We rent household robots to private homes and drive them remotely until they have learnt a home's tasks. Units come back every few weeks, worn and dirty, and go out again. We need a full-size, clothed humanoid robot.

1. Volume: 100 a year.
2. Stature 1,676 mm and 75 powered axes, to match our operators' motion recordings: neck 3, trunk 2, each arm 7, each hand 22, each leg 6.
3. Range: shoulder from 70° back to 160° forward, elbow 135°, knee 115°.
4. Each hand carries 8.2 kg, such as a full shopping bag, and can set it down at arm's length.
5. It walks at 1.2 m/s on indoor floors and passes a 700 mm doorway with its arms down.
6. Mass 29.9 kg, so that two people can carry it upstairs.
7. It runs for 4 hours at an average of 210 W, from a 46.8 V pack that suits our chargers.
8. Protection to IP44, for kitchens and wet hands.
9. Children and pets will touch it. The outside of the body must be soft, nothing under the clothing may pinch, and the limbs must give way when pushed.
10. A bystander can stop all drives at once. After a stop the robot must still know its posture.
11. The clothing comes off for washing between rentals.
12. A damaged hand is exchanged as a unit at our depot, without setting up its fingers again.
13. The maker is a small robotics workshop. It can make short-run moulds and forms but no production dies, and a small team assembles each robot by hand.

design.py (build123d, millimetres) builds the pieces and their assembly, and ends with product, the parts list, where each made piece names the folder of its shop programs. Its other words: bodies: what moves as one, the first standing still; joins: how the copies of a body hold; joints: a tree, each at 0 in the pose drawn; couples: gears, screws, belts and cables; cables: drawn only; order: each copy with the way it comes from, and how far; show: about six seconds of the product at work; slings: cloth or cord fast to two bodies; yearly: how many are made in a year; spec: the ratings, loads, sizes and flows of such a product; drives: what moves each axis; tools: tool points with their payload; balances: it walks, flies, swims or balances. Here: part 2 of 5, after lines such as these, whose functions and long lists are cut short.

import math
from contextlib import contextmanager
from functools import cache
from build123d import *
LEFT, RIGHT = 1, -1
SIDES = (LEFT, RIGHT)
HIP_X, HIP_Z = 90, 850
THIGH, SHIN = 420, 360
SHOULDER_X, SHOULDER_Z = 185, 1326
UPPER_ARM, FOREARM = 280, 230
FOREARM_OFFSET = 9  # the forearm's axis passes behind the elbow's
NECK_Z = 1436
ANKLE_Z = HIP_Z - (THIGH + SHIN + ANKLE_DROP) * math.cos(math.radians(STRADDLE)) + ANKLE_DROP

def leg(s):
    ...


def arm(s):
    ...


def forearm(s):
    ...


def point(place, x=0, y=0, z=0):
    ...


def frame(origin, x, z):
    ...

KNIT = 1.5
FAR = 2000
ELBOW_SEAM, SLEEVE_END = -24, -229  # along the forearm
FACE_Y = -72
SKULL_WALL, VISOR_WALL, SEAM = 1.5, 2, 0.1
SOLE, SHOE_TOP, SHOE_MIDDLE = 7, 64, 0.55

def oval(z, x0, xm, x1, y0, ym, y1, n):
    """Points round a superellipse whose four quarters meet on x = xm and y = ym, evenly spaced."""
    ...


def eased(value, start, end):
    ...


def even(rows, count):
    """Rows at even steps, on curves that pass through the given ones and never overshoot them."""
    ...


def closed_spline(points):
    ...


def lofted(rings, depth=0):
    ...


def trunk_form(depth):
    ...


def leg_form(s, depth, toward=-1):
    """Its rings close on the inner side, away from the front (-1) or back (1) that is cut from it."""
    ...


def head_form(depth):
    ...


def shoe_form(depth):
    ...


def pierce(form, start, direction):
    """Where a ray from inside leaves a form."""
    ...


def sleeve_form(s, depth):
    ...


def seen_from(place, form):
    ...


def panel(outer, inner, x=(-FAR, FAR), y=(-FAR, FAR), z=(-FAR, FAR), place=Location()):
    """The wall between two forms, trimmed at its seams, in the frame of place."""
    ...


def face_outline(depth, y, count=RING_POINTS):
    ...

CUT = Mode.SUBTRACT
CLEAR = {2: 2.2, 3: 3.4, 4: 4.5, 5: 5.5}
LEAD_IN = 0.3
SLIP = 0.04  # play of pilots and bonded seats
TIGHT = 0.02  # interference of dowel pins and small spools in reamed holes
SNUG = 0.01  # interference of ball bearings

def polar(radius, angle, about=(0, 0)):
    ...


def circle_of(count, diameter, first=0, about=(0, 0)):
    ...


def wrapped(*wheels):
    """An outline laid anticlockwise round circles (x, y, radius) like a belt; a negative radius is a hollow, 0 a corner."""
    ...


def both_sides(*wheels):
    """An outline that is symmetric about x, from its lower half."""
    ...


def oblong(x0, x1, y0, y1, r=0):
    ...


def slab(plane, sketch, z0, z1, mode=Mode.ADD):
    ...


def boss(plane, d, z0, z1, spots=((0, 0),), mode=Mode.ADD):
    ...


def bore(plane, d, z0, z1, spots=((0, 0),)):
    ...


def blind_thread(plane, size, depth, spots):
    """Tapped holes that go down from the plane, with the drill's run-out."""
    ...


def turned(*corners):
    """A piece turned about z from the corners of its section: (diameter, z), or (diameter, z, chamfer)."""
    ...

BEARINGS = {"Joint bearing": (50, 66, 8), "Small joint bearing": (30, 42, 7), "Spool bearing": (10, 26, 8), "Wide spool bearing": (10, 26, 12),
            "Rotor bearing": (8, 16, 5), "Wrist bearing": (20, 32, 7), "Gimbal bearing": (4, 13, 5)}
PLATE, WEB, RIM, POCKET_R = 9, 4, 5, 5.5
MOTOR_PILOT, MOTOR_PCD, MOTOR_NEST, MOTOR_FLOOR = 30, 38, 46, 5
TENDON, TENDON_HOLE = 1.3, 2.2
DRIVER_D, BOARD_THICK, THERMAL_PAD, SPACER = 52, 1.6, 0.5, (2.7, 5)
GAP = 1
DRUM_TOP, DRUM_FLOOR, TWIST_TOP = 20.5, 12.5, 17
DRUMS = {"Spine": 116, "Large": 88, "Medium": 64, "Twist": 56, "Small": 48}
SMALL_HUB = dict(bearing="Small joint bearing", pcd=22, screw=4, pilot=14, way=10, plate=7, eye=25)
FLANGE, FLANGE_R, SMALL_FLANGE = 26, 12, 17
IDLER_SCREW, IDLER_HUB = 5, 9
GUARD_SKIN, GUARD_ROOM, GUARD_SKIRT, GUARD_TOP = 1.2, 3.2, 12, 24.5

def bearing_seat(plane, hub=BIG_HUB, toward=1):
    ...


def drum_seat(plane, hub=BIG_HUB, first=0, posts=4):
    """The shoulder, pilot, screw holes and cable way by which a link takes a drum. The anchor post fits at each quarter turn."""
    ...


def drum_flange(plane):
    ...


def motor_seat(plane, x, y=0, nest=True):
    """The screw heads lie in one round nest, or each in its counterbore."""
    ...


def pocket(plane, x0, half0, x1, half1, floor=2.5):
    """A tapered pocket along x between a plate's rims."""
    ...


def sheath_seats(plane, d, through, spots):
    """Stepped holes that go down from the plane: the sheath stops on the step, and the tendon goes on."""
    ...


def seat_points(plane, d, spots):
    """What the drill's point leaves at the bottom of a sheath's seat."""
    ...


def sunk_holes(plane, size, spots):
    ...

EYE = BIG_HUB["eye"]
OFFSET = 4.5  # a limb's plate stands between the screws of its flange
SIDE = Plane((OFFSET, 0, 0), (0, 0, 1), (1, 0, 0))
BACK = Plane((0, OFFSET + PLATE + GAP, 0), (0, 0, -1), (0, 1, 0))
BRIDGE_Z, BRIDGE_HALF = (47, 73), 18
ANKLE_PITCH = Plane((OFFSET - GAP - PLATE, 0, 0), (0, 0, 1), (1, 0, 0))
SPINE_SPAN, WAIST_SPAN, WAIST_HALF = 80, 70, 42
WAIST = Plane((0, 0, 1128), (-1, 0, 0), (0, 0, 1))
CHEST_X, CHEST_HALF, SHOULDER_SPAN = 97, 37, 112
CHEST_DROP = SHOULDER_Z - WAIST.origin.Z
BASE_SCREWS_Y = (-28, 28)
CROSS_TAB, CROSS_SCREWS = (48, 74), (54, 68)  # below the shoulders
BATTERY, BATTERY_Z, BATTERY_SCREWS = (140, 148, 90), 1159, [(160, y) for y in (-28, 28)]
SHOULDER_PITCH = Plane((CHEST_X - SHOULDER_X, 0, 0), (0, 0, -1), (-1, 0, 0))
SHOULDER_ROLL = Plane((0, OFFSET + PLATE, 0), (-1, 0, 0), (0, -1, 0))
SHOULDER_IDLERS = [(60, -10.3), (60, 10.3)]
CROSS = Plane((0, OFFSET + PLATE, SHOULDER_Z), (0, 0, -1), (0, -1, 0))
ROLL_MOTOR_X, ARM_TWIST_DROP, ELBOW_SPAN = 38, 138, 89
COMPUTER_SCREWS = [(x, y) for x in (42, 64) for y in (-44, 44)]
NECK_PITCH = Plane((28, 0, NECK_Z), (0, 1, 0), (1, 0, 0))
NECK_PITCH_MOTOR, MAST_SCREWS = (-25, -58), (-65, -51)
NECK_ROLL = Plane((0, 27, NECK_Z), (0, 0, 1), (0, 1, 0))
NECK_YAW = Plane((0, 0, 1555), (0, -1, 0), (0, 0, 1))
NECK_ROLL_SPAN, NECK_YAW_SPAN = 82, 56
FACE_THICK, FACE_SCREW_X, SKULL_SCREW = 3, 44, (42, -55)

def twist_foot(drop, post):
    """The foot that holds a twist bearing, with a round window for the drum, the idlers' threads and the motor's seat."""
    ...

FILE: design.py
def make_chest_base():
    half = CHEST_X - PLATE
    with BuildPart() as part:
        slab(WAIST, oblong(-half, half, -CHEST_HALF, CHEST_HALF), 0, PLATE)
        bearing_seat(WAIST)
        slab(WAIST, oblong(WAIST_SPAN, half + 1, -MOTOR_NEST / 2, MOTOR_NEST / 2), WEB, PLATE, CUT)
        motor_seat(Plane(WAIST.location * Rot(Z=180)), -WAIST_SPAN)
        pocket(WAIST, -half + RIM, 21, -56, 21)
        for s in SIDES:
            blind_thread(Plane((s * half, 0, WAIST.origin.Z + PLATE / 2), (0, 1, 0), (s, 0, 0)), 5, 14, [(y, 0) for y in BASE_SCREWS_Y])
    return part.part


def make_chest_side():
    with BuildPart() as part:
        slab(Plane.XY, both_sides((0, 0, CHEST_HALF - 1), (CHEST_DROP - 2, 2 - CHEST_HALF, 2)), 0, PLATE)
        bearing_seat(Plane.XY)
        motor_seat(Plane.XY, SHOULDER_SPAN)
        bore(Plane.XY, CLEAR[5], 0, PLATE, BATTERY_SCREWS + [(CHEST_DROP - PLATE / 2, y) for y in BASE_SCREWS_Y])
        # Both rows of holes are there, so that one piece serves left and right.
        sunk_holes(Plane.XY, 5, [(x, s * (OFFSET + PLATE / 2)) for x in CROSS_SCREWS for s in SIDES])
        pocket(Plane.XY, SHOULDER_SPAN + 28, 21, CHEST_DROP - 10, 21, 0)
    return part.part


def make_shoulder_bridge():
    half, inner = CHEST_X - PLATE, CHEST_X - DRUM_TOP - 8
    mast, top = NECK_PITCH.origin.X + PLATE / 2, SHOULDER_Z - NECK_Z - MAST_SCREWS[1]
    side = [(0, -ROLL_MOTOR_X, inner - ROLL_MOTOR_X), (CROSS_TAB[0] - 6, -inner - 6, -6), (CROSS_TAB[0], -half, 0), (CROSS_TAB[1], -half, 0)]
    with BuildPart() as part:
        slab(CROSS, wrapped(*side, *[(x, -y, r) for x, y, r in side[::-1]], (top, mast, 8), (ROLL_MOTOR_X - inner - 8, 0, -8)), 0, PLATE)
        for s in SIDES:
            motor_seat(CROSS, 0, s * ROLL_MOTOR_X)
            blind_thread(Plane((s * half, OFFSET + PLATE / 2, SHOULDER_Z), (0, 0, -1), (s, 0, 0)), 5, 14, [(x, 0) for x in CROSS_SCREWS])
        slab(CROSS, oblong(29, 67, -37, 37, 8), 0, PLATE, CUT)
        slab(CROSS, oblong(-22, 22, -9, 9, 8), 0, PLATE, CUT)
        bore(CROSS, CLEAR[4], 0, PLATE, COMPUTER_SCREWS + [(SHOULDER_Z - NECK_Z - z, mast) for z in MAST_SCREWS])
    return part.part


def make_shoulder_yoke():
    root = SHOULDER_X - CHEST_X - GAP - PLATE
    with BuildPart() as part:
        drum_flange(SHOULDER_PITCH)
        slab(SHOULDER_ROLL, both_sides((0, 0, EYE), (56, -58, -38), (root, -FLANGE, 0)), 0, PLATE)
        drum_seat(SHOULDER_PITCH)
        bearing_seat(SHOULDER_ROLL)
        bore(SHOULDER_ROLL, IDLER_SCREW, 0, PLATE, SHOULDER_IDLERS)
    return part.part


def make_shoulder_link():
    end, post = ARM_TWIST_DROP - GAP, EYE - 1
    with BuildPart() as part:
        slab(BACK, both_sides((0, 0, 28), (end - 22, 20 - post, 20), (end, -post, 0)), 0, PLATE)
        twist_foot(ARM_TWIST_DROP, post)
        drum_seat(SHOULDER_ROLL)
        pocket(BACK, 30, 21, 56, 22)
    return part.part


def make_neck_mast():
    low = MAST_SCREWS[0] - 7
    with BuildPart() as part:
        slab(NECK_PITCH, wrapped((0, 0, SMALL_HUB["eye"]), (*NECK_PITCH_MOTOR, 26), (OFFSET, low, 0), (OFFSET + 8, -36, -8)), 0, PLATE)
        bearing_seat(NECK_PITCH, SMALL_HUB)
        motor_seat(NECK_PITCH, *NECK_PITCH_MOTOR, nest=False)
        blind_thread(Plane((NECK_PITCH.origin.X + PLATE / 2, OFFSET, NECK_Z), (0, 0, 1), (0, 1, 0)), 4, 8.5, [(z, 0) for z in MAST_SCREWS])
    return part.part


def make_neck_cross():
    thick = SMALL_HUB["plate"]
    with BuildPart() as part:
        slab(NECK_PITCH, both_sides((0, 0, SMALL_FLANGE), (NECK_ROLL.origin.Y - GAP, -SMALL_FLANGE, 0)), -GAP - thick, -GAP)
        slab(Plane(NECK_ROLL.location * Rot(Z=90)), both_sides((0, 0, SMALL_FLANGE), (NECK_PITCH.origin.X - GAP, -SMALL_FLANGE, 0)), -GAP - thick, -GAP)
        drum_seat(NECK_PITCH, SMALL_HUB)
        drum_seat(NECK_ROLL, SMALL_HUB)
    return part.part


def make_neck_link():
    top, back = NECK_YAW.origin.Z - NECK_Z - GAP, NECK_ROLL.origin.Y + PLATE
    with BuildPart() as part:
        slab(NECK_ROLL, both_sides((0, 0, 26), (top, -26, 0)), 0, PLATE)
        slab(NECK_YAW, both_sides((-back, -26, 0), (PLATE - back, -26, 0), (0, 0, SMALL_FLANGE)), -GAP - SMALL_HUB["plate"], -GAP)
        bearing_seat(NECK_ROLL, SMALL_HUB)
        motor_seat(NECK_ROLL, NECK_ROLL_SPAN)
        pocket(NECK_ROLL, 35, 21, 56, 21, 0)
        drum_seat(NECK_YAW, SMALL_HUB)
    return part.part


def make_head_plate():
    front = -FACE_Y - FACE_THICK
    with BuildPart() as part:
        slab(NECK_YAW, both_sides((0, 0, SMALL_HUB["eye"]), (front - 14, -FACE_SCREW_X + 2, 6), (front, -FACE_SCREW_X - 4, 0), (front, -FACE_SCREW_X + 4, 0),
                                  (front - 10, -FACE_SCREW_X + 10, -6), (NECK_YAW_SPAN, 0, 26)), 0, PLATE)
        bearing_seat(NECK_YAW, SMALL_HUB)
        motor_seat(NECK_YAW, NECK_YAW_SPAN)
        bore(NECK_YAW, 3, 0, PLATE, [(-SKULL_SCREW[1], s * SKULL_SCREW[0]) for s in SIDES])
        blind_thread(Plane.XZ.offset(front), 3, 7, [(s * FACE_SCREW_X, NECK_YAW.origin.Z + PLATE / 2) for s in SIDES])
    return part.part


# ---------------------------------------------------------------- forearm and wrist
# Heights count from the elbow, along the forearm's own axis.
AXIAL = Plane((0, FOREARM_OFFSET, 0))
BULKHEAD, SOCKET_END, SOCKET_D = (-104, -100), -116, 28
WRIST_MOTOR, WRIST_NOSE, WRIST_SHAFT, WRIST_SPOOL_D = (26, 52), 12, 6, 9
WRIST_FLAT, WRIST_SHAFT_END, SPOOL_TOP, SPOOL_FLANGE = 2.5, 15, -4.5, (1.8, 0.7)
WRIST_MOTORS = {"twist": (-22, 15), "bend": (18, 22), "tilt": (28.5, -2.5)}
WRIST_MOTOR_SCREWS = circle_of(2, 19, 90)
COLUMN_D, COLUMN_SEAT, COLUMN_BORE, COLUMN_END = 21, 20, 16, -204
HAND_BOARD_D, HAND_BOARD_Z, WRIST_SOCKETS = 60, -124, (182, 141, -41)
CARRIER, CARRIER_D = (-170, -166), 75
FINGER_MOTOR, FINGER_NOSE, FINGER_SHAFT, FINGER_FLAT, FINGER_SPOOL_D = (13, 40), 7, 2.5, 0.75, 4
FINGER_SHAFT_END, FINGER_SPOOL_END, FINGER_HUB, FINGER_ADJUSTER = 8.2, 10.2, (5.5, 13), (3, 6)
FINGER_MOTORS = circle_of(8, 34.6, 22.5) + circle_of(14, 61.2)
FINGER_LEADS = circle_of(8, 27, 22.5) + circle_of(14, 55)
WRIST_TENDON, FINGER_TENDON = 1, 0.6
# Each finger tendon runs in a PTFE-lined coil sheath from beside its spool to the palm, so that the wrist leaves its length alone.
FINGER_SHEATH, SHEATH_HOLE, WRIST_LINER = 1.3, 1.4, 1.6
GUIDE_RIB, GUIDE_Z = (44, 52, -176), {1: -172.2, -1: -174.4}
WRIST_PORT, WRIST_PORT_Z, COLUMN_PIN = 3.8, -111, (4, SOCKET_D)  # the tendons of bend and tilt go down inside the column, where the twist leaves their length alone
WRIST_PORTS = {name: round(math.degrees(math.atan2(*WRIST_MOTORS[name][::-1]))) for name in ("bend", "tilt")}
COLUMN_PIN_AT = 135
TWIST_SHEATH, TWIST_LUG, TWIST_WAY, TWIST_STOP = 3, (-2, 23), (34.6, 360 / 14 * 2.5), 28.5  # the twist's tendons share a sheath from the lug to the spool guard
TENDON_PORT, TENDON_PORT_Z, TENDON_PORTS = 4.2, -179, range(0, 360, 45)
FORK_TOP, FORK_END, FORK_D, FORK_WAY, FORK_EARS = -186, -201, 48, 28, (17, 22)
GUARD_D, GUARD_WALL, GUARD_STEP, GUARD_FLANGE, GUARD_END, MOUTH_R = 66, 1.8, -181, -187, -194, 3
TWIST_ANCHORS, TWIST_TENDON_Z, STOPPER_HOLE, STOPPER_AT = {LEFT: 325, RIGHT: 145}, GUARD_END - 2, 3.4, 20  # in the fork's collar, where the twist never brings them to the sheath
KNOT_HOLE, WRIST_KNOT_R, BEND_KNOT = 1.5, 10.5, 45  # the bend's tendons are tied so many degrees below its axis
EAR_R, WRIST_DRUM_R, PALM_EARS = 9, 13, (13.5, 18.5)
GIMBAL_PIN, GIMBAL_WAY, GIMBAL_CHEEK = (4, 10), 14, 4


def wrist_motor_place(name):
    x, y = WRIST_MOTORS[name]
    return Pos(x, y, BULKHEAD[1]) * Rot(Z=math.degrees(math.atan2(y, x)))


def radial(angle, z):
    return Plane((0, 0, z), (0, 0, 1), polar(1, angle))


def socket_holes(place):
    """Through socket and column alike: the wrist tendons' ports, and the pin that takes the hand's pull and twist."""
    for angle in WRIST_PORTS.values():
        bore(Plane(place * radial(angle, WRIST_PORT_Z).location), WRIST_PORT, 0, SOCKET_D / 2 + 1)
    bore(Plane(place * radial(COLUMN_PIN_AT, WRIST_PORT_Z).location), COLUMN_PIN[0] - TIGHT, -SOCKET_D / 2 - 1, SOCKET_D / 2 + 1)


def make_forearm_link():
    """Its neck curves back, to clear the elbow's motor when the arm folds."""
    spots, root, front, back = list(WRIST_MOTORS.values()), BULKHEAD[1], 3.5, -37
    with BuildPart() as part:
        slab(SIDE, wrapped((0, 0, FLANGE), (-76, 37, -40), (root + 5.5, front, -5.5), (root, front, 0), (root - 1, front, 0), (root - 1, back, 0), (root, back, 0), (root + 5.5, back, -5.5)), -GAP - PLATE, -GAP)
        slab(AXIAL, wrapped((0, 0, SOCKET_D / 2), *[(x, y, 13.5) for x, y in spots[::-1]]), *BULKHEAD)
        (x, y), r = TWIST_LUG, SOCKET_D / 2
        near, far = ((u, math.sqrt((r + 3.25) ** 2 - u ** 2), -3.2) for u in (x + 6.2, x - 6.2))
        slab(AXIAL, wrapped((0, 0, r), near, (x + 3, y + 4, 0), (x - 3, y + 4, 0), far), SOCKET_END, BULKHEAD[0])
        sheath_seats(Plane.YZ.offset(x + 3), TWIST_SHEATH, 6, [(y + FOREARM_OFFSET, WRIST_PORT_Z)])
        socket_holes(AXIAL.location)
        bore(AXIAL, COLUMN_SEAT, SOCKET_END, BULKHEAD[0] + 1)
        bore(AXIAL, WRIST_NOSE, *BULKHEAD, spots)
        bore(AXIAL, CLEAR[3], *BULKHEAD, [tuple(point(wrist_motor_place(n), *p))[:2] for n in WRIST_MOTORS for p in WRIST_MOTOR_SCREWS])
        drum_seat(SIDE)
    return part.part


def tendon_line(spot, t):
    """The port for the sheaths of a finger motor, and the line on which one of its tendons leaves the spool: to the column, or to the nearest gap between the inner spools."""
    angle = math.degrees(math.atan2(spot[1], spot[0]))
    port = TENDON_PORTS.step * round(angle / TENDON_PORTS.step) if math.hypot(*spot) > GUIDE_RIB[1] / 2 else None
    aim = Vector(polar(-1, angle)) if port is None else Vector(polar(18, port + (angle - port) / 6)) - spot
    start = Vector(*spot) + aim.normalized().rotate(Axis.Z, 90 * t) * (FINGER_SPOOL_D + FINGER_TENDON) / 2
    return port, Plane(start + (0, 0, GUIDE_Z[t]), (0, 0, 1), aim if port is None else aim + spot - start)


def sheath_holes(motors):
    for spot in motors:
        for t in SIDES:
            bore(tendon_line(spot, t)[1], SHEATH_HOLE, 0, 13)


def make_forearm_column():
    top = BULKHEAD[0]
    blank = turned((COLUMN_BORE, top), (COLUMN_BORE, COLUMN_END, 0.5), (COLUMN_SEAT, COLUMN_END, LEAD_IN), (COLUMN_SEAT, FORK_END - 1.3), (19, FORK_END - 1.3), (19, FORK_END), (COLUMN_SEAT, FORK_END),
                   (COLUMN_SEAT, FORK_TOP), (23, FORK_TOP), (23, CARRIER[0]), (COLUMN_D - SLIP, CARRIER[0]), (COLUMN_D - SLIP, CARRIER[1]), (COLUMN_D - 0.2, CARRIER[1] + 0.5),
                   (COLUMN_D - 0.2, SOCKET_END), (COLUMN_SEAT - SLIP, SOCKET_END), (COLUMN_SEAT - SLIP, top, 0.5))
    with BuildPart() as part:
        add(blank)
        for angle in TENDON_PORTS:
            bore(radial(angle, TENDON_PORT_Z), TENDON_PORT, 0, 15)
        sheath_holes(FINGER_MOTORS[:len(TENDON_PORTS)])
        socket_holes(Location())
    return part.part


def make_motor_carrier():
    """The rib between its two circles of motors holds the sheaths of the outer one."""
    inside, outside, low = GUIDE_RIB
    with BuildPart() as part:
        boss(Plane.XY, outside, low, CARRIER[0])
        bore(Plane.XY, inside, low, CARRIER[0])
        sheath_holes(FINGER_MOTORS[len(TENDON_PORTS):])
        boss(Plane.XY, CARRIER_D, *CARRIER)
        bore(Plane.XY, COLUMN_D, *CARRIER)
        bore(Plane.XY, FINGER_NOSE, *CARRIER, FINGER_MOTORS)
        bore(Plane.XY, TWIST_SHEATH + 0.4, *CARRIER, [polar(*TWIST_WAY)])
    return part.part


def spool_guard_blank():
    seat, rim, way_through = CARRIER_D + 0.1, CARRIER_D + 2.8, FORK_D + 0.6
    blank = turned((seat, CARRIER[1] - 1), (seat, CARRIER[0]), (CARRIER_D - 0.6, CARRIER[0]), (CARRIER_D - 2, CARRIER[0] - 1), (CARRIER_D - 4, GUARD_STEP + 3), (GUARD_D - 2 * GUARD_WALL, GUARD_FLANGE),
                   (way_through, GUARD_FLANGE), (way_through, GUARD_END), (GUARD_D, GUARD_END), (GUARD_D, GUARD_FLANGE - 1), (CARRIER_D - 0.4, GUARD_STEP + 2), (rim, CARRIER[0] - 1), (rim, CARRIER[1] - 1))
    face, spots = Plane.XY.offset(GUARD_FLANGE), [polar(TWIST_STOP, TWIST_WAY[1])]
    with BuildPart() as part:
        add(blank)
        sheath_seats(face, TWIST_SHEATH, GUARD_FLANGE - GUARD_END, spots)
        seat_points(face, TWIST_SHEATH, spots)
    return part.part


def make_spool_guard():
    """Its flange stops the twist's sheath beside the fork's collar; the tendons turn out of a rounded mouth."""
    blank, mouth = spool_guard_blank(), Axis((*polar(TWIST_STOP, TWIST_WAY[1]), GUARD_END), (0, 0, 1))
    with BuildPart() as part:
        add(blank)
        with BuildSketch(Plane(mouth.position, (1, 0, 0), (0, -1, 0))):
            Rectangle(TENDON_HOLE / 2 + MOUTH_R, MOUTH_R, align=Align.MIN)
            with Locations((TENDON_HOLE / 2 + MOUTH_R, MOUTH_R)):
                Circle(MOUTH_R, mode=CUT)
        revolve(axis=mouth, mode=CUT)
    return part.part


def servo_case(size, nose, shaft, screws=()):
    with BuildPart() as part:
        boss(Plane.XY, size[0], 0, size[1])
        chamfer(part.edges().group_by(Axis.Z)[-1], 0.5)
        boss(Plane.XY, nose - SLIP, -4, 0)
        bore(Plane.XY, shaft + 0.06, -4, 8)
        if screws:
            bore(Plane.XY, 3, 0, 6, screws)
    return part.part


def servo_shaft(d, length, flat):
    blank = turned((0, -length), (d, -length, 0.2), (d, 7.9), (0, 7.9))
    with BuildPart() as part:
        add(blank)
        slab(Plane.XY, oblong(flat, d, -d, d), -length, SPOOL_TOP, CUT)
    return part.part


def make_wrist_motor_shaft():
    return servo_shaft(WRIST_SHAFT, WRIST_SHAFT_END, WRIST_FLAT)


def flat_bore(d, flat, depth):
    with BuildSketch(mode=Mode.PRIVATE) as section:
        Circle(d / 2)
        split(bisect_by=Plane.YZ.offset(flat), keep=Keep.BOTTOM)
    slab(Plane.XY, section.sketch, -depth, 0, CUT)


def small_spool(hole, d, end, tendon, hub=()):
    """A flanged spool; a tendon is knotted through the hole in its flanges."""
    high, thick = SPOOL_FLANGE
    flange, tail = d + 2 * high, [(hole, -hub[1]), (hub[0], -hub[1]), (hub[0], -end)] if hub else [(hole, -end)]
    blank = turned((hole, SPOOL_TOP), *tail, (flange, -end), (flange, thick - end), (d, thick - end), (d, SPOOL_TOP - thick), (flange, SPOOL_TOP - thick), (flange, SPOOL_TOP))
    with BuildPart() as part:
        add(blank)
        bore(Plane.XY, tendon + 0.1, -end if not hub else SPOOL_TOP - thick, 0, [(0, (d + tendon) / 2 + 0.15)])
    return part.part


def wrist_spool_blank():
    return small_spool(2 * WRIST_FLAT, WRIST_SPOOL_D, WRIST_SHAFT_END, WRIST_TENDON)


def make_wrist_spool():
    """Its bore has the shaft's flat. It slides on, and retaining compound keeps it there."""
    blank = wrist_spool_blank()
    with BuildPart() as part:
        add(blank)
        flat_bore(WRIST_SHAFT + 2 * SLIP, WRIST_FLAT + SLIP, WRIST_SHAFT_END)
    return part.part


def finger_spool_blank():
    blank = small_spool(2 * FINGER_FLAT, FINGER_SPOOL_D, FINGER_SPOOL_END, FINGER_TENDON, FINGER_HUB)
    with BuildPart() as part:
        add(blank)
        bore(Plane.YZ, 0.9, -FINGER_SPOOL_D, FINGER_SPOOL_D, [(0, -FINGER_SHAFT_END - 0.6)])
    return part.part


def make_finger_spool():
    """It is pressed onto the shaft's flat. The second tendon goes in at the cross hole and out through a hollow screw in the hub, which tensions the pair."""
    blank = finger_spool_blank()
    with BuildPart() as part:
        add(blank)
        flat_bore(FINGER_SHAFT - TIGHT, FINGER_FLAT, FINGER_HUB[1])
        bore(Plane.XY, FINGER_ADJUSTER[0], -FINGER_HUB[1], SPOOL_FLANGE[1] - FINGER_SPOOL_END)
    return part.part


def make_circlip():
    """DIN 471, for a 20 mm shaft."""
    with BuildPart() as part:
        boss(Plane.XY, 23.5, -1.2, 0)
        bore(Plane.XY, 19, -1.2, 0)
        slab(Plane.XY, oblong(0, 15, -1, 1), -1.2, 0, CUT)
    return part.part


def make_wrist_fork():
    """Its collar is the drum of the forearm's twist, with an anchor for either hand. Its shoulder lies between the two bearings."""
    _, seat, width = BEARINGS["Wrist bearing"]
    across = Plane((0, 0, -FOREARM), (0, 0, 1), (1, 0, 0))
    with BuildPart() as part:
        boss(Plane.XY, FORK_D, FORK_END, FORK_TOP)
        for s in SIDES:
            slab(across, both_sides((0, 0, EAR_R), (FOREARM + FORK_END, -EAR_R, 0)), *sorted(s * x for x in FORK_EARS))
        for low in (FORK_END, FORK_TOP - width):
            bore(Plane.XY, seat - SNUG, low, low + width)
        bore(Plane.XY, FORK_WAY, FORK_END, FORK_TOP)
        for angle in TWIST_ANCHORS.values():
            bore(Plane.XY, STOPPER_HOLE, FORK_END, FORK_TOP, [polar(STOPPER_AT, angle)])
            bore(radial(angle, TWIST_TENDON_Z), TENDON_HOLE, STOPPER_AT, FORK_D)
        bore(across, BEARINGS["Gimbal bearing"][1] - SNUG, -FORK_EARS[1], FORK_EARS[1])
    return part.part


def make_wrist_gimbal():
    """A hollow cross; its round top is the drum of the wrist's bend, whose tendons are tied through one cheek. The pins slide in with retaining compound."""
    half = FORK_EARS[0] - 0.5
    with BuildPart() as part:
        boss(Plane.YZ, 2 * WRIST_DRUM_R, -half, half)
        for s, slot in zip(SIDES, (GIMBAL_WAY / 2 + 0.5, half - GIMBAL_CHEEK)):
            slab(Plane.XZ, oblong(-slot, slot, *sorted((s * 5, s * 20))), -20, 20, CUT)
        bore(Plane.XY, GIMBAL_WAY, -5, 5)
        bore(Plane.YZ, KNOT_HOLE, half - GIMBAL_CHEEK, half, [polar(s * WRIST_KNOT_R, -s * BEND_KNOT) for s in SIDES])
        for s in SIDES:
            bore(Plane.YZ, GIMBAL_PIN[0] + TIGHT, 0, s * half)
            bore(Plane.XZ, GIMBAL_PIN[0] + TIGHT, 0, s * WRIST_DRUM_R)
    return part.part


# ---------------------------------------------------------------- hand
# The hand hangs down z from the wrist, with its palm toward -y and its thumb toward -x. A digit's link hangs from its own pin, which lies along x.
FINGERS = {"index": (-19.5, 83, 41, 31), "middle": (0.5, 87, 48, 31), "ring": (20.5, 85, 41, 31), "little": (41, 79, 33, 22)}  # place, knuckle, base link, middle link
FINGER_KINDS = {48: "Long finger base", 41: "Finger base", 33: "Little finger base", 31: "Finger middle", 22: "Little finger middle"}
FINGER_TIP, THUMB_LINKS, KNUCKLE = 28, (19, 36, 32), 12
FINGER_CURL, FINGER_SPREAD, THUMB_POSE = (5, 12, 22), 20, (28, 33, 45, -11)
LARGE_EAR, SMALL_EAR, EAR_RIM = 6, 5, 0.5  # a joint's pulley lies between two round ears, which stand EAR_RIM above it
BARREL_R = LARGE_EAR - EAR_RIM
LINK_WIDTH, BONE_WIDTH, BONE_HALF, TONGUE, FORK, FORK_PLAY, CORNER = 16, 13.6, 2, 4.4, 10, 0.1, 1.7
SHEAVE_D, SHEAVE_GROOVE, SHEAVE_FLANGE = 9.6, 7, 0.4
SHEAVE_WIDTH, LANE = (FORK - TONGUE) / 2 - 2 * FORK_PLAY, (FORK + TONGUE) / 4
PIN_D, PIN_PLAY, ANCHOR_AT, SPREAD_ANCHOR_AT = 3, 0.1, 10, 4
BLADE, PALM_HALF, BAR_HALF, BAR, BLADE_ROOM = 5, 5, 7.5, 5, 7  # a knuckle's blade swings in the palm, beyond the bar on which the tendons' sheaths end
ON_BARREL = BARREL_R + FINGER_TENDON / 2
LANES = {"base": 0, "middle": LANE, "end": -LANE}
SHEATH_ENDS = [(x, s * ON_BARREL) for x in LANES.values() for s in SIDES] + [(s * ON_BARREL, ON_BARREL) for s in SIDES]
THUMB_BAR, THUMB_LANE = (7.6, 12, 8.3), 6.7  # from, to, half height; the height of its sheaths
PALM_ROOT, PALM_WAY, PALM_STEP = (-28, -23), 11, 45
THUMB_ROOT, THUMB_RAIL, CUP_ROOT, CUP_RAIL, CUP_BLADE = (-18, -37.5), -9, (27, -41), 19.5, 7
PIVOT_CAP = (12, 7, 2)
PROFILE = Plane((0, 0, 0), (0, 0, -1), (1, 0, 0))  # x runs down the link, y toward its back
PLAN = Plane((0, 0, 0), (0, 0, -1), (0, -1, 0))  # x runs down the link, y across it

# Each kind of link: its length, the ears of its two joints, the slopes of its pad's ends, and the height of the seam between pad and cover.
# Rows: distance from the pin, half width, pad, widest line, back.
DIGITS = {kind: dict(length=length, ears=(LARGE_EAR, SMALL_EAR), slopes=(50, 46), seam=-BONE_HALF, rows=[(-1, 8.2, -8.5, 0, 9), (length / 2, 8, -8.5, 0, 8.5), (length + 1, 8, -8, 0, 8)])
          if kind.endswith("base") else dict(length=length, ears=(SMALL_EAR, SMALL_EAR), slopes=(50, 34), seam=-BONE_HALF, rows=[(-1, 8, -8, 0, 8), (length / 2, 8, -8, 0, 7.8), (length + 1, 7.9, -7.5, 0, 7.2)])
          for length, kind in FINGER_KINDS.items()}
DIGITS["Fingertip"] = dict(length=FINGER_TIP, ears=(SMALL_EAR,), slopes=(40,), seam=-BONE_HALF,
                           rows=[(-1, 7.8, -7.5, 0, 7.2), (9, 8, -9.3, -0.5, 6.3), (16, 7.3, -8.8, -1, 4.8), (22, 5.7, -6.8, -1.4, 2.8), (26, 3.6, -4.6, -1.6, 0.8), (FINGER_TIP, 1.2, -2.7, -1.7, -0.8)])
DIGITS["Thumb"] = dict(length=THUMB_LINKS[1], ears=(LARGE_EAR, LARGE_EAR), slopes=(41, 50), seam=0,
                       rows=[(-1, 9.8, -9.5, 2, 14), (9, 10.3, -10.8, 2, 16), (18, 10.3, -10.6, 2, 15.5), (28, 10, -8, 2, 13.5), (THUMB_LINKS[1] + 1, 9.6, -7, 2, 11.5)])
DIGITS["Thumb tip"] = dict(length=THUMB_LINKS[2], ears=(LARGE_EAR,), slopes=(30,), seam=0,
                           rows=[(-1, 9.6, -6, 2, 11.7), (7, 9.8, -8.5, 1.5, 10.5), (15, 9.6, -10, 1, 8.5), (24, 7.7, -8.3, 0.6, 6), (30, 4.4, -4.3, 0.4, 3.6), (THUMB_LINKS[2], 1.4, -1.2, 0.3, 1.6)])
TIP_BONE, SKIN_PLAY, TENDON_WAY, TENDON_SLOT = 17, 0.3, (9.2, 4.3, 5.3), (1.8, 4.5)  # the way: width, and depth at its two ends
OVERSTRETCH = {"base": 20, "thumb end": 15}
THUMB_STUD = (4, 17, 2.8)  # across, from the pin, above the seam

# Sections of the hand's skin: its thumb side and its other side (each as distance from the wrist, and across), palm, back, fullness. Depths
HEEL = (34.5, 26)
HAND_ROWS = [(-4, -HEEL[0], -4, HEEL[0], HEEL[1], HEEL[1], 2), (10, -HEEL[0], 10, HEEL[0], HEEL[1], HEEL[1], 2), (20, -44.5, 20, 38.5, 24, 24.5, 2.3), (33, -54, 32, 43.5, 20, 21.5, 2.7),
             (47, -62.5, 43, 48, 13.5, 17, 3.1), (54, -59.5, 48, 50, 12.5, 15.5, 3.2), (56, -48, 53, 51.5, 12, 15.3, 3.3), (57.5, -39.5, 58, 53.2, 12.1, 15, 3.7),
             (66, -34, 66, 54, 12.3, 13.8, 4), (78, -30, 78, 53.5, 11, 12.5, 4), (90, -29, 90, 52, 8, 11, 4)]
THUMB_LEAN = (-12, 50, 70)  # the skin follows the thumb forward from this line on, and comes back to the index between these distances
MOUNDS = [((35, -26), (31, 16), -58, 6.5), ((46, 30), (35, 16), 36, 9.5)]  # ball of the thumb and heel: centre, half axes, direction, height
HAND_WALL, HAND_TOP, PALM_EDGE, BACK_EDGE = 2, 3, 5.5, 4.5  # the edges: short of the knuckles' pins
THUMB_SEAM, THUMB_BACK_SEAM = ((7, -26), (52, -52)), -27


def tongue_cuts(ear, width):
    for s in SIDES:
        slab(PLAN, oblong(-10, ear + CORNER - FORK_PLAY, *sorted((s * width / 2, s * 14)), CORNER), -10, 10, CUT)
    bore(PROFILE, PIN_D + PIN_PLAY, -FORK, FORK)


def fork_cuts(length, ear):
    slab(PLAN, oblong(length - ear + EAR_RIM - CORNER, length + 10, -FORK / 2, FORK / 2, CORNER), -10, 10, CUT)
    bore(PROFILE, PIN_D - TIGHT, -LINK_WIDTH, LINK_WIDTH, [(length, 0)])


def waist(at, radius, half=BONE_HALF):
    """The hollow between a barrel and the flat of its link; a negative radius puts it before the barrel."""
    return at + math.copysign(math.sqrt((abs(radius) + 2.25) ** 2 - (half + 2.2) ** 2), radius), -half - 2.2, -2.2


def bone_outline(length, root, end=None):
    return both_sides((0, 0, root), waist(0, root), *([waist(length, -end), (length, 0, end)] if end else [(length, -BONE_HALF, 0)]))


def finger_link(kind):
    """The barrel of its tongue is the joint's pulley. Beside it two sheaves carry the tendons of the joints further out."""
    length, (root, end) = DIGITS[kind]["length"], DIGITS[kind]["ears"]
    with BuildPart() as part:
        slab(PROFILE, bone_outline(length, root - EAR_RIM, end), -BONE_WIDTH / 2, BONE_WIDTH / 2)
        boss(PROFILE, 2 * end, -LINK_WIDTH / 2, LINK_WIDTH / 2, [(length, 0)])
        tongue_cuts(root, TONGUE)
        fork_cuts(length, end)
        bore(PLAN, KNOT_HOLE, -10, 10, [(ANCHOR_AT, 0)])  # the tendon's anchor
    return part.part


def tip_link(kind):
    half = FORK / 2 - FORK_PLAY
    with BuildPart() as part:
        slab(PROFILE, bone_outline(TIP_BONE, DIGITS[kind]["ears"][0] - EAR_RIM), -half, half)
        bore(PROFILE, PIN_D + PIN_PLAY, -FORK, FORK)
        bore(PLAN, KNOT_HOLE, -10, 10, [(ANCHOR_AT, 0)])  # the tendon's anchor
    return part.part


def make_finger_sheave():
    half, hole = SHEAVE_WIDTH / 2, PIN_D + PIN_PLAY
    side = [(hole, half), (SHEAVE_D, half), (SHEAVE_D, half - SHEAVE_FLANGE), (SHEAVE_GROOVE, half - SHEAVE_FLANGE)]
    return turned(*[(d, -z) for d, z in side], *side[::-1])


def make_pivot_cap():
    outside, centre, height = PIVOT_CAP
    return turned((PIN_D + TIGHT, 0), (outside, 0), (outside, height - 0.4, 0.5), (centre, height - 0.4), (centre, height), (PIN_D + TIGHT, height))


def make_knuckle():
    """It swings about y in the palm and carries the pin of the next joint along x."""
    with BuildPart() as part:
        slab(PROFILE, both_sides((-10, -BLADE / 2, 0), waist(KNUCKLE, -LARGE_EAR, BLADE / 2), (KNUCKLE, 0, LARGE_EAR)), -LINK_WIDTH, LINK_WIDTH)
        slab(PLAN, both_sides((0, 0, BARREL_R), (4, 3 - LINK_WIDTH / 2, 3), (KNUCKLE + 10, -LINK_WIDTH / 2, 0)), -10, 10, Mode.INTERSECT)
        fork_cuts(KNUCKLE, LARGE_EAR)
        bore(PLAN, PIN_D + PIN_PLAY, -BLADE, BLADE)
        bore(PLAN, KNOT_HOLE, -BLADE, BLADE, [(SPREAD_ANCHOR_AT, s * ON_BARREL) for s in SIDES])  # the tendons' anchors
    return part.part


def thinned(start, end):
    """Both faces are taken down, so that the tendons pass over them."""
    for s in SIDES:
        slab(PROFILE, oblong(start, end, *sorted((s * PALM_HALF, s * 10))), -60, 60, CUT)


def knuckle_fork(bar_end, pins, ends=SHEATH_ENDS):
    """The slot for a knuckle's blade, and the holes in the bar before it, against which the sheaths' ferrules bear."""
    thinned(bar_end, 100)
    slab(PROFILE, oblong(bar_end, 100, -BLADE / 2 - FORK_PLAY, BLADE / 2 + FORK_PLAY), -60, 60, CUT)
    bore(PLAN, PIN_D - TIGHT, -PALM_HALF, PALM_HALF, pins)
    bore(Plane.XY, SHEATH_HOLE, -bar_end, BAR - bar_end, [(at + x, y) for _, at in pins for x, y in ends])


def make_thumb_root_link():
    length, (start, end, half) = THUMB_LINKS[0], THUMB_BAR
    with BuildPart() as part:
        slab(PROFILE, both_sides((0, 0, BARREL_R), (start, -BARREL_R, 0), (start, -half, 0), (length + 10, -half, 0)), -LINK_WIDTH, LINK_WIDTH)
        slab(PLAN, both_sides((-10, -LINK_WIDTH / 2, 0), (end, -LINK_WIDTH / 2, 0), (end + 2.2, -PALM_HALF - 2.2, -2.2), (length, 0, PALM_HALF)), -10, 10, Mode.INTERSECT)
        tongue_cuts(LARGE_EAR, FORK - 2 * FORK_PLAY)
        knuckle_fork(end, [(length, 0)], [(x, math.copysign(THUMB_LANE, y)) for x, y in SHEATH_ENDS])
    return part.part


@cache
def digit_form(kind):
    return lofted([oval(-at, -half, 0, half, pad, widest, back, 2.5) for at, half, pad, widest, back in even(DIGITS[kind]["rows"][::-1], 2 * len(DIGITS[kind]["rows"]))])


def across(sketch, width):
    return extrude(PROFILE * sketch, amount=width / 2, both=True, mode=Mode.PRIVATE)


def digit_rooms(kind):
    """The hollows of pad and cover: for the link, the joints' ears and the tendons."""
    length, ears, (width, near, far) = DIGITS[kind]["length"], [ear + SKIN_PLAY for ear in DIGITS[kind]["ears"]], TENDON_WAY
    joints = [across(Pos(at, 0) * Circle(ear), 40) for at, ear in zip((0, length), ears)]
    if len(ears) == 1:
        return [across(bone_outline(TIP_BONE + SKIN_PLAY, *ears), FORK), *joints, across(oblong(0, ANCHOR_AT + 2, -near, near), 3)]
    far += DIGITS[kind]["ears"][1] - SMALL_EAR
    return [across(bone_outline(length, *ears), BONE_WIDTH + 2 * FORK_PLAY), *joints, across(both_sides((0, -near, 0), (length, FORK_PLAY - far, 0)), width)]


def digit_pad(kind):
    """Its ends slope, so that the finger can close. A base pad has a slot over each end of its tendon."""
    length, slopes, seam = (DIGITS[kind][key] for key in ("length", "slopes", "seam"))
    form, hollows, (wide, long) = digit_form(kind), digit_rooms(kind), TENDON_SLOT
    far = [(*polar(20, -90 - slopes[1], (length, 0)), 0), (length, 0, 0)] if slopes[1:] else [(length + 1, -20, 0), (length + 1, 0, 0)]
    with BuildPart() as part:
        slab(PROFILE, oblong(0, length + 1, -12, seam), -12, 12)
        slab(PROFILE, wrapped((0, 0, 0), (0, -20, 0), (*polar(20, slopes[0] - 90), 0)), -12, 12, CUT)
        slab(PROFILE, wrapped(*far[::-1], (length + 2, -20, 0), (length + 2, 0, 0)), -12, 12, CUT)
        add(form, mode=Mode.INTERSECT)
        for hollow in hollows:
            add(hollow, mode=CUT)
        if kind.endswith("base"):
            for start, end in ((ANCHOR_AT - 2, ANCHOR_AT - 2 + long), (length - 9, length)):
                slab(PLAN, both_sides((start + wide / 2, 0, wide / 2), (end - wide / 2, 0, wide / 2)), 0, 12, CUT)
    return part.part


def digit_cover(kind):
    """A shell that wraps the back and sides of its link from joint to joint; its near end slopes where the joint can overstretch."""
    length, seam = DIGITS[kind]["length"], DIGITS[kind]["seam"]
    lean = OVERSTRETCH["thumb end"] if kind == "Thumb tip" else OVERSTRETCH["base"] / 2 * kind.endswith("base")
    form, hollows, end = digit_form(kind), digit_rooms(kind), length + (1 if kind.endswith("tip") else -SKIN_PLAY)
    with BuildPart() as part:
        slab(PROFILE, wrapped((SKIN_PLAY, -5, 0), (end, -5, 0), (end, 20, 0), (*polar(20, 90 - lean, (SKIN_PLAY, 0)), 0), (SKIN_PLAY, 0, 0)), -12, 12)
        slab(PROFILE, oblong(0, end + 1, -6, seam), -12, 12, CUT)
        add(form, mode=Mode.INTERSECT)
        if kind == "Thumb":
            boss(PROFILE, THUMB_STUD[0], -10.7, 10.7, [THUMB_STUD[1:]])
        for hollow in hollows:
            add(hollow, mode=CUT)
    return part.part


def spread_pin(finger):
    x, knuckle, *_ = FINGERS[finger]
    return knuckle - KNUCKLE, x

def make_palm_frame():
    """Alike on both faces, so that it serves either hand."""
    top, root, (tx, tz), (cx, cz) = -PALM_ROOT[1], -PALM_ROOT[0], THUMB_ROOT, CUP_ROOT
    pins, cup = [spread_pin(f) for f in ("index", "middle", "ring")], CUP_BLADE / 2 + 2.5
    bar, first, last = pins[0][0] - BLADE_ROOM, pins[0][1] - BAR_HALF, pins[-1][1] + BAR_HALF
    thumb = [(top, THUMB_RAIL, 0), (-tz - PALM_HALF, THUMB_RAIL, 0), (-tz - PALM_HALF, tx - PALM_HALF, 0), (PALM_HALF - tz, tx - PALM_HALF, 0), (PALM_HALF - tz, THUMB_RAIL, 0),
             (PALM_STEP + 3, THUMB_RAIL - 3.3, -3.3), (bar - BAR, first, 0), (bar, first, 0)]
    knuckles = [wheel for a, b in zip(pins, pins[1:]) for wheel in ((bar + 4.5, (a[1] + b[1]) / 2, -4.5), (*b, PALM_HALF))]
    with BuildPart() as part:
        slab(PLAN, wrapped(*thumb, (*pins[0], PALM_HALF), *knuckles, (bar, last, 0), (bar - BAR, last, 0), (cup - cz + 3.3, cx + 0.8, -3.3),
                           (cup - cz, cx + 4.5, 0), (-cup - cz, cx + 4.5, 0), (top, WRIST_DRUM_R + 2, 0)), -BAR_HALF, BAR_HALF)
        slab(Plane.XY, wrapped((THUMB_RAIL, -10, 0), (THUMB_RAIL, -PALM_HALF, 0), (tx, 0, -PALM_HALF), (THUMB_RAIL, PALM_HALF, 0), (THUMB_RAIL, 10, 0), (-40, 10, 0), (-40, -10, 0)), -PALM_STEP, -root, CUT)
        slab(PLAN, both_sides((0, 0, WRIST_DRUM_R), (top, -WRIST_DRUM_R, 0), (root, THUMB_RAIL, 0)), -PALM_EARS[1], PALM_EARS[1])
        slab(PROFILE, oblong(-20, top, -PALM_EARS[0], PALM_EARS[0]), -WRIST_DRUM_R, WRIST_DRUM_R, CUT)
        bore(PLAN, BEARINGS["Gimbal bearing"][1] - SNUG, -PALM_EARS[1], PALM_EARS[1])
        bore(PLAN, KNOT_HOLE, -PALM_EARS[1], PALM_EARS[1], [(0, s * WRIST_KNOT_R) for s in SIDES])  # the anchors of the tilt's tendons
        thinned(PALM_STEP, bar - BAR)
        knuckle_fork(bar, pins)
        slab(PLAN, oblong(-tz - BLADE / 2 - FORK_PLAY, -tz + BLADE / 2 + FORK_PLAY, tx - 10, THUMB_RAIL), -BAR_HALF, BAR_HALF, CUT)
        slab(PLAN, oblong(-cz - CUP_BLADE / 2 - FORK_PLAY, -cz + CUP_BLADE / 2 + FORK_PLAY, CUP_RAIL, cx + 10, 2.2), -BAR_HALF, BAR_HALF, CUT)
        slab(PLAN, wrapped((root + 5.5, 0, PALM_WAY / 2), (PALM_STEP + 2, 0, PALM_WAY / 2), (PALM_STEP + 2, CUP_RAIL - 9, 5.5), (root + 11, CUP_RAIL - 9, 5.5)), -BAR_HALF, BAR_HALF, CUT)
        bore(Plane.XY, PALM_WAY - 0.5, -PALM_STEP, -top)
        for x, z, half in ((tx, tz, PALM_HALF), (cx, cz, cup + 3)):
            bore(Plane.YZ, SHEATH_HOLE, x, 0, [(s * ON_BARREL, z) for s in SIDES])
            bore(Plane.XY, PIN_D - TIGHT, z - half, -top, [(x, 0)])
        bore(Plane.YZ, SHEATH_HOLE, THUMB_RAIL, 0, [(0, tz + s * ON_BARREL) for s in SIDES])
    return part.part


def make_palm_wing():
    """The little finger's metacarpal, which cups the palm."""
    (cx, cz), (pin, x), half = CUP_ROOT, spread_pin("little"), CUP_BLADE / 2
    bar = pin - BLADE_ROOM
    with BuildPart() as part:
        slab(PLAN, wrapped((-cz - half, cx - 10, 0), (half - cz, cx - 10, 0), (half - cz + 2.2, x - BAR_HALF + 1.3, -2.2), (bar - BAR, x - BAR_HALF, 0), (bar, x - BAR_HALF, 0), (pin, x, PALM_HALF),
                           (bar, x + BAR_HALF, 0), (bar - BAR, x + BAR_HALF, 0), (8 - cz - half, x - 5, 8)), -10, 10)
        slab(Plane.XY, both_sides((cx, 0, PALM_HALF), (x + 10, -PALM_HALF, 0)), -90, 0, Mode.INTERSECT)
        slab(PLAN, oblong(bar - BAR, bar, x - BAR_HALF, x + BAR_HALF), -BAR_HALF, BAR_HALF)
        knuckle_fork(bar, [(pin, x)])
        bore(Plane.XY, PIN_D + PIN_PLAY, cz - 5, cz + 5, [(cx, 0)])
        bore(PLAN, KNOT_HOLE, -PALM_HALF, PALM_HALF, [(-cz, cx + PALM_HALF)])  # the tendons' anchor
    return part.part


def hand_ring(d0, x0, d1, x1, palm, back, n, count=72):
    """A section of the skin: a superellipse that leans forward with the thumb and swells at the palm's two mounds."""
    points, (line, *fade), slope = [], THUMB_LEAN, math.tan(math.radians(THUMB_POSE[0]))
    for k in range(count):
        c, s = polar(1, 90 + 360 * k / count)
        s *= 1.5
        r = (abs(c) ** n + abs(s) ** n) ** (-1 / n)
        d, x = ((a + b) / 2 + r * c * (b - a) / 2 for a, b in ((d0, d1), (x0, x1)))
        depth = back if s > 0 else palm
        for centre, (long, wide), turn, height in MOUNDS * (s < 0):
            u, v, _ = (Vector(d, x) - centre).rotate(Axis.Z, -turn)
            depth += height * max(1 - (u / long) ** 2 - (v / wide) ** 2, 0) ** 1.3 * eased(d, 12, 44)
        lean = slope * (math.hypot(max(line - x, 0), 7) - 7) * eased(d, 8, 44) * (1 - eased(d, *fade))
        points.append(Vector(x, r * s * depth - lean, -d))
    return points


@cache
def hand_form(depth):
    rings = [hand_ring(*row) for row in even(HAND_ROWS[::-1], 34)]
    blended = [[(a + b + c) / 3 for a, b, c in zip(*three)] for three in zip(rings, rings[1:], rings[2:])]
    return lofted([rings[0], *blended, rings[-1]], depth)


def thumb_place(s):
    """Where the thumb's first knuckle stands on the hand."""
    return Pos(-s * THUMB_ROOT[0], 0, THUMB_ROOT[1]) * Rot(Z=-s * THUMB_POSE[0]) * frame((0, 0, 0), (0, -s, 0), (-s, 0, 0))


@cache
def hand_zone(name):
    """The room between the seams of the "palm", "back" or "thumb" part of the skin. Its walls lean, for the moulds."""
    (d0, x0), (d1, x1) = THUMB_SEAM
    seam, back = Plane((x0, -20, -d0), z_dir=(d0 - d1, 4, x0 - x1)), oblong(THUMB_BACK_SEAM, 65, 0, 40)
    with BuildPart() as palm:
        slab(Plane.XY, wrapped((-90, -60, 0), (70, -60, 0), (70, 0, 0), (THUMB_BACK_SEAM, 0, 0), (-90, -22, 0)), -100, 10)
        split(bisect_by=seam, keep=Keep.BOTTOM)
    with BuildPart() as part:
        slab(Plane.XY, back if name == "back" else oblong(-80, 65, -50, 40), -100, 10)
        if name != "back":
            add(palm.part, mode=Mode.INTERSECT if name == "palm" else CUT)
            slab(Plane.XY, back, -100, 10, CUT)
        out = {"palm": Vector(0, -0.06), "back": Vector(), "thumb": Vector(-0.06, 0)}[name]
        for z, up in ((-HAND_TOP, 1), (-85, -1)):
            split(bisect_by=Plane((0, 0, z), z_dir=Vector(0, 0, up) - out), keep=Keep.BOTTOM)
    return part.part


def knuckle_edge(name):
    """What is cut away toward the fingers: the palm's edge is scalloped, with a slot for each finger's tendons."""
    short, (wide, long), wheels = PALM_EDGE if name == "palm" else BACK_EDGE, TENDON_SLOT, []
    knuckles = [(reach - short, x) for x, reach, *_ in FINGERS.values()]
    for (d, x), (d_next, x_next) in zip(knuckles, knuckles[1:]):
        wheels += [(d - 9, x, 9), (min(d, d_next) + 3.5, (x + x_next) / 2 + (d - d_next) / 2, -5)]
    (first, x0), (last, x1) = knuckles[0], knuckles[-1]
    with BuildPart(mode=Mode.PRIVATE) as part:
        slab(PLAN, oblong(60, 100, -35, 60), -20, 20)
        slab(PLAN, wrapped((50, -40, 0), (first - 6, -40, 0), (first - 1, x0 - 13, -5), *wheels, (last - 9, x1, 9), (last - 0.5, x1 + 12, -5), (last - 5.5, 70, 0), (50, 70, 0)), -20, 20, CUT)
        for d, x in knuckles * (name == "palm"):
            slab(PLAN, wrapped((d - long + wide / 2, x, wide / 2), (d + 2, x, wide / 2)), 0, 20)
    return part.part


def thumb_opening():
    """The skin closes round the thumb's first pivot."""
    _, base, middle, _ = THUMB_POSE
    joint = thumb_place(RIGHT) * Pos(0, 0, -KNUCKLE) * Rot(X=-base) * Pos(0, 0, -THUMB_LINKS[0] - KNUCKLE) * Rot(X=-middle)
    with BuildPart(mode=Mode.PRIVATE) as part:
        slab(Plane(joint * PROFILE.location), wrapped((0, 0, PIVOT_CAP[0] / 2 + SLIP), (9, -11, 0), (20, -11, 0), (20, 22, 0), (-2, 22, 0), (-2.5, 7.3, -1.5)), -15, 15)
    return part.part


def hand_hollow(name):
    """The inside of the skin. Palm and back each have a rib that is bonded to the frame's bar, and a foot on its ear; the palm has another on the wing's bar."""
    inside, toward, x = hand_form(HAND_WALL), 1 if name == "palm" else -1, FINGERS["little"][0]
    bar, wing = (spread_pin(finger)[0] - BLADE_ROOM for finger in ("index", "little"))
    ribs = [(oblong(bar - 4, bar - 1, -20, 22, 1.4), BAR_HALF), (oblong(17, 21, -8, 8, 1.9), PALM_EARS[1]), (oblong(wing - 4.5, wing - 0.5, x - 7, x + 4, 1.9), BAR_HALF)]
    with BuildPart(mode=Mode.PRIVATE) as part:
        add(inside, clean=False)
        for outline, face in {"palm": ribs, "back": ribs[:2], "thumb": []}[name]:
            slab(PLAN, outline, toward * face, toward * 35, CUT)
    return part.part


def hand_openings(name):
    return [knuckle_edge(name), thumb_opening()]


def hand_skin(s, name):
    """One closed skin in three parts. All are soft; the palm and the cover of the thumb's root stretch as the thumb and the little finger move."""
    form, zone, hollows = hand_form(0), hand_zone(name), [hand_hollow(name), *hand_openings(name)]
    with BuildPart() as part:
        add(zone)
        add(form, mode=Mode.INTERSECT, clean=False)
        for hollow in hollows:
            add(hollow, mode=CUT, clean=False)
        if s == LEFT:
            mirror(about=Plane.YZ, mode=Mode.REPLACE)
    return part.part


# ---------------------------------------------------------------- lattice pads
PAD, CELL, CELL_WEB = 10, 15, 10
# Level pads of the trunk: height, and the part of the section that they fill.
TRUNK_PADS = {"Breast pad": (1228, (-FAR, FAR, -FAR, -BATTERY[1] / 2)), "Rib pad": (1166, (-FAR, FAR, -FAR, -BATTERY[1] / 2)), "Back pad": (1166, (-FAR, FAR, BATTERY[1] / 2, FAR)),
              "Flank pad": (1150, (CHEST_X, FAR, -66, 66)), "Belly pad": (908, (-FAR, FAR, -FAR, -62)), "Seat pad": (908, (-FAR, FAR, 62, FAR))}
CROTCH_TOP = 903
SHIN_PADS = {"Calf pad": -235, "Shin pad": -284}
THIGH_PAD_Z, HAMSTRING_PAD_Z = -226, -121
SHOULDER_PAD_X, SHOULDER_PAD_SEAT, ARM_PAD_Z = 130, 20.4, -133


def section_of(form, plane):
    """The inside of the suit, as a sketch on that plane."""
    points = [plane.to_local_coords(pierce(form, plane.origin, plane.x_dir * x + plane.y_dir * y)) for x, y in circle_of(36, 2)]
    return Sketch([Face(closed_spline([Vector(p.X, p.Y) for p in points]))])


def lattice(outline, keep=None, holes=()):
    with BuildPart() as part:
        with BuildSketch() as sketch:
            add(outline)
            if keep:
                add(oblong(*keep), mode=Mode.INTERSECT)
            for hole in holes:
                add(hole, mode=CUT)
            face, step = sketch.face(), CELL + CELL_WEB
            rim = [edge @ (k / 60) for edge in face.edges() for k in range(60)]
            first = Vector(0, face.center().Y)
            grid = [first + Vector((i + j % 2 / 2) * step, j * step * math.sqrt(3) / 2) for i in range(-7, 8) for j in range(-5, 6)]
            cells = [p for p in grid if min((p - q).length for q in rim) > CELL / 2 + CELL_WEB / 2 and face.is_inside(p)]
            if cells:
                with Locations(*cells):
                    Circle(CELL / 2, mode=CUT)
        extrude(amount=PAD / 2, both=True)
    return part.part


def trunk_pad(name):
    z, keep = TRUNK_PADS[name]
    return lattice(section_of(trunk_form(KNIT), Plane.XY.offset(z)), keep, [Pos(0, -BATTERY[1] / 2) * Circle(6)] if name == "Breast pad" else [])


def make_crotch_pad():
    """It stands between the legs and backs the centre seam."""
    section = section_of(leg_form(LEFT, KNIT), Plane((0, 0, HIP_Z - 20), (0, 1, 0), (1, 0, 0)))
    return lattice(Pos(0, -20) * section, (-FAR, FAR, -FAR, CROTCH_TOP - HIP_Z), [oblong(-BRIDGE_HALF, BRIDGE_HALF, BRIDGE_Z[0], BRIDGE_Z[1])])


def make_thigh_pad():
    return lattice(section_of(seen_from(leg(LEFT), leg_form(LEFT, KNIT)), Plane.XY.offset(THIGH_PAD_Z)), (-FAR, FAR, -FAR, -12), [Circle(EYE + 0.05)])


def make_hamstring_pad():
    return lattice(section_of(seen_from(leg(LEFT), leg_form(LEFT, KNIT)), Plane.XY.offset(HAMSTRING_PAD_Z)), (-FAR, FAR, BACK.origin.Y + PLATE, FAR))


def make_knee_pad():
    drum = -OFFSET - GUARD_TOP - GAP
    room = [oblong(drum, 22, -EYE, FAR), oblong(drum, 0.5 - OFFSET - PLATE, -DRUMS["Large"] / 2 - GUARD_ROOM - GAP, 0)]
    return lattice(section_of(seen_from(leg(LEFT), leg_form(LEFT, KNIT)), Plane.XY.offset(-THIGH)), (-FAR, FAR, -FAR, 15), room)


def make_shoulder_pad():
    """It stands on the yoke and carries the tucked-in edge of the sleeve's cap."""
    section = section_of(sleeve_form(LEFT, KNIT), Plane((SHOULDER_PAD_X, 0, SHOULDER_Z), (0, 1, 0), (1, 0, 0)))
    return lattice(section, (-FAR, FAR, SHOULDER_PAD_SEAT, FAR))


def elbow_pad(s):
    """It stands on the elbow's guard, under the seam."""
    return lattice(section_of(sleeve_form(s, KNIT), Plane(forearm(s) * Pos(0, 0, ELBOW_SEAM))), (OFFSET + GUARD_TOP, FAR, -29, 26))


def shin_pad(name):
    return lattice(section_of(seen_from(leg(LEFT), leg_form(LEFT, KNIT)), Plane.XY.offset(SHIN_PADS[name] - THIGH)), holes=[oblong(-23, -ANKLE_PITCH.origin.X, -EYE - 1, EYE + 1, 3), oblong(0, 13, -17, -7, 3)])


def arm_pad(s):
    return lattice(section_of(sleeve_form(s, KNIT), Plane(arm(s) * Pos(0, 0, ARM_PAD_Z))), (-FAR, FAR, -FAR, 0), [Circle(EYE + 0.05)])


def make_sole():
    outline = section_of(shoe_form(-0.5), Plane((0, -60, SOLE - ANKLE_Z)))
    with BuildPart() as part:
        slab(Plane((0, -60, 0)), outline, 0, SOLE)
    return part.part


# ---------------------------------------------------------------- head and electronics
SKULL_Z = 1490
CAMERAS, CAMERA, LENS = [(s * 32, 1597) for s in SIDES], (24, 24, 10), (14, 13)
MICROPHONES, MICROPHONE = [(s * x, z) for s in SIDES for x, z in ((10, 1597), (50, 1597))], (6, 2.7)
FACE = Plane((0, FACE_Y + FACE_THICK, 0), (1, 0, 0), (0, -1, 0))
COMPUTER, COMPUTER_STAND = (90, 110, 36), 16
POWER_BOARD, POWER_BOARD_Y, POWER_BOARD_LIFT = (110, 52), 46, 4
POWER_TOP = Pos(0, POWER_BOARD_Y, BATTERY_Z + BATTERY[2] + POWER_BOARD_LIFT)
POWER_SOCKETS = {"battery": (-17, -19), "charger": (-36, -19), "computer": (16, -20), "stop": (38, -20), "trunk": (0, 20), "left leg": (38, 20), "right leg": (-38, 20), "left arm": (38, 11), "right arm": (-38, 11)}
POWER_SCREWS = [(x, y) for x in (-50, 50) for y in (-21, 21)]
SERVICE_PANEL, SERVICE_SCREWS = (110, 70, 2), [(x, 1241) for x in (-45, 45)]
STOP_BUTTON, CHARGE_SOCKET, PANEL_HOLE = (-28, 1284), (20, 1284), 16
STOP_STAND, STOP_HOLE = (32, 28, 18), 32  # outside, inside and height; the hole in the jacket
SPEAKER, SPEAKER_Z = (40, 6), 1197


def skull_half(s):
    return panel(head_form(KNIT), head_form(KNIT + SKULL_WALL), (s * SEAM, s * FAR), (FACE_Y + SEAM, FAR), (SKULL_Z, FAR))


def make_skull_lug():
    """Solvent-welded into a half of the skull; its one screw is reached from under the hood."""
    x, y = SKULL_SCREW
    outline = section_of(head_form(KNIT + SKULL_WALL + 0.2), Plane.XY.offset(NECK_YAW.origin.Z - FACE_THICK / 2))
    with BuildPart() as part:
        slab(Plane.XY, outline, -FACE_THICK / 2, FACE_THICK / 2)
        slab(Plane.XY, wrapped((x - 6, y - 9, 0), (FAR, y - 9, 0), (FAR, 20, 0), (70, 20, 0), (x - 6, y + 8, 0)), -FACE_THICK, FACE_THICK, Mode.INTERSECT)
        bore(Plane.XY, CLEAR[3], -FACE_THICK, FACE_THICK, [SKULL_SCREW])
    return part.part


def make_face_frame():
    inside = KNIT + SKULL_WALL
    outline = Sketch([Face(closed_spline([Vector(p.X, p.Z) for p in face_outline(inside + 0.1, FACE_Y)]))])
    with BuildPart() as part:
        slab(FACE, outline, 0, FACE_THICK)
        slab(FACE, wrapped((0, 1495, 26), (32, 1572, 6), (-32, 1572, 6)), 0, FACE_THICK, CUT)
        slab(FACE, oblong(-30, 30, 1614, 1640, 12), 0, FACE_THICK, CUT)
        bore(FACE, LENS[0] + 0.4, 0, FACE_THICK, CAMERAS)
        bore(FACE, MICROPHONE[0] + 0.2, 0, FACE_THICK, MICROPHONES)
        bore(FACE, CLEAR[3], 0, FACE_THICK, [(s * FACE_SCREW_X, NECK_YAW.origin.Z + PLATE / 2) for s in SIDES])
    return part.part


def make_camera():
    lens = turned((0, 0), (LENS[0], 0), (LENS[0], LENS[1], 2), (0, LENS[1]))
    with BuildPart() as part:
        slab(Plane.XY, oblong(-CAMERA[0] / 2, CAMERA[0] / 2, -CAMERA[1] / 2, CAMERA[1] / 2, 2), -CAMERA[2], 0)
        add(lens)
    return part.part


def make_battery():
    """13 x 4 cells of size 21700 lie along y in two layers."""
    width, depth, height = BATTERY
    with BuildPart() as part:
        slab(Plane.XZ, oblong(-width / 2, width / 2, 0, height, 8), -depth / 2, depth / 2)
        for plane, size, deep, spots in battery_threads():
            if size == 5:
                slab(plane, oblong(-36, 36, spots[0][1] - 6, spots[0][1] + 6, 5), width / 2 - CHEST_X + PLATE, 0)
            else:
                boss(plane, 7, -POWER_BOARD_LIFT, 0, spots)
            bore(plane, size, -deep, 0, spots)
    return part.part


def battery_threads():
    return [*[(Plane((s * (CHEST_X - PLATE), 0, 0), (0, s, 0), (s, 0, 0)), 5, 14, [(y, SHOULDER_Z - x - BATTERY_Z) for x, y in BATTERY_SCREWS]) for s in SIDES],
            (Plane((0, POWER_BOARD_Y, BATTERY[2] + POWER_BOARD_LIFT)), 3, 9, POWER_SCREWS),
            (Plane((0, BATTERY[1] / 2, -BATTERY_Z), (-1, 0, 0), (0, 1, 0)), 3, 9, SERVICE_SCREWS)]


def make_computer():
    """On the shoulder bridge's plane: carrier board, module, finned sink and fan."""
    low, (high, wide, deep) = PLATE + COMPUTER_STAND, COMPUTER
    x1 = COMPUTER_SCREWS[-1][0] + 6
    with BuildPart() as part:
        slab(Plane.XY, oblong(x1 - high, x1, -wide / 2, wide / 2, 4), low, low + 14)
        with Locations((x1 - high / 2, 0, low + 14 + (deep - 14) / 2)):
            with GridLocations(0, 8, 1, 13):
                Box(high - 4, 1.5, deep - 14)
            Cylinder(31, deep - 14)
        bore(Plane.XY, 58, low + deep - 12, low + deep, [(x1 - high / 2, 0)])
        boss(Plane.XY, 26, low + deep - 12, low + deep - 1, [(x1 - high / 2, 0)])
        boss(Plane.XY, 8, PLATE, low, COMPUTER_SCREWS)
        bore(Plane.XY, 4, PLATE, PLATE + 10, COMPUTER_SCREWS)
    return part.part


def make_power_board():
    with BuildPart() as part:
        slab(Plane.XY, oblong(-POWER_BOARD[0] / 2, POWER_BOARD[0] / 2, -POWER_BOARD[1] / 2, POWER_BOARD[1] / 2), 0, BOARD_THICK)
        bore(Plane.XY, 3.2, 0, BOARD_THICK, POWER_SCREWS)
    return part.part


def make_service_panel():
    width, height, thick = SERVICE_PANEL
    low = SERVICE_SCREWS[0][1] - 7
    with BuildPart() as part:
        slab(Plane.XY, oblong(-width / 2, width / 2, low, low + height, 6), 0, thick)
        bore(Plane.XY, CLEAR[3], 0, thick, SERVICE_SCREWS)
        bore(Plane.XY, PANEL_HOLE + 0.2, 0, thick, [STOP_BUTTON, CHARGE_SOCKET])
    return part.part
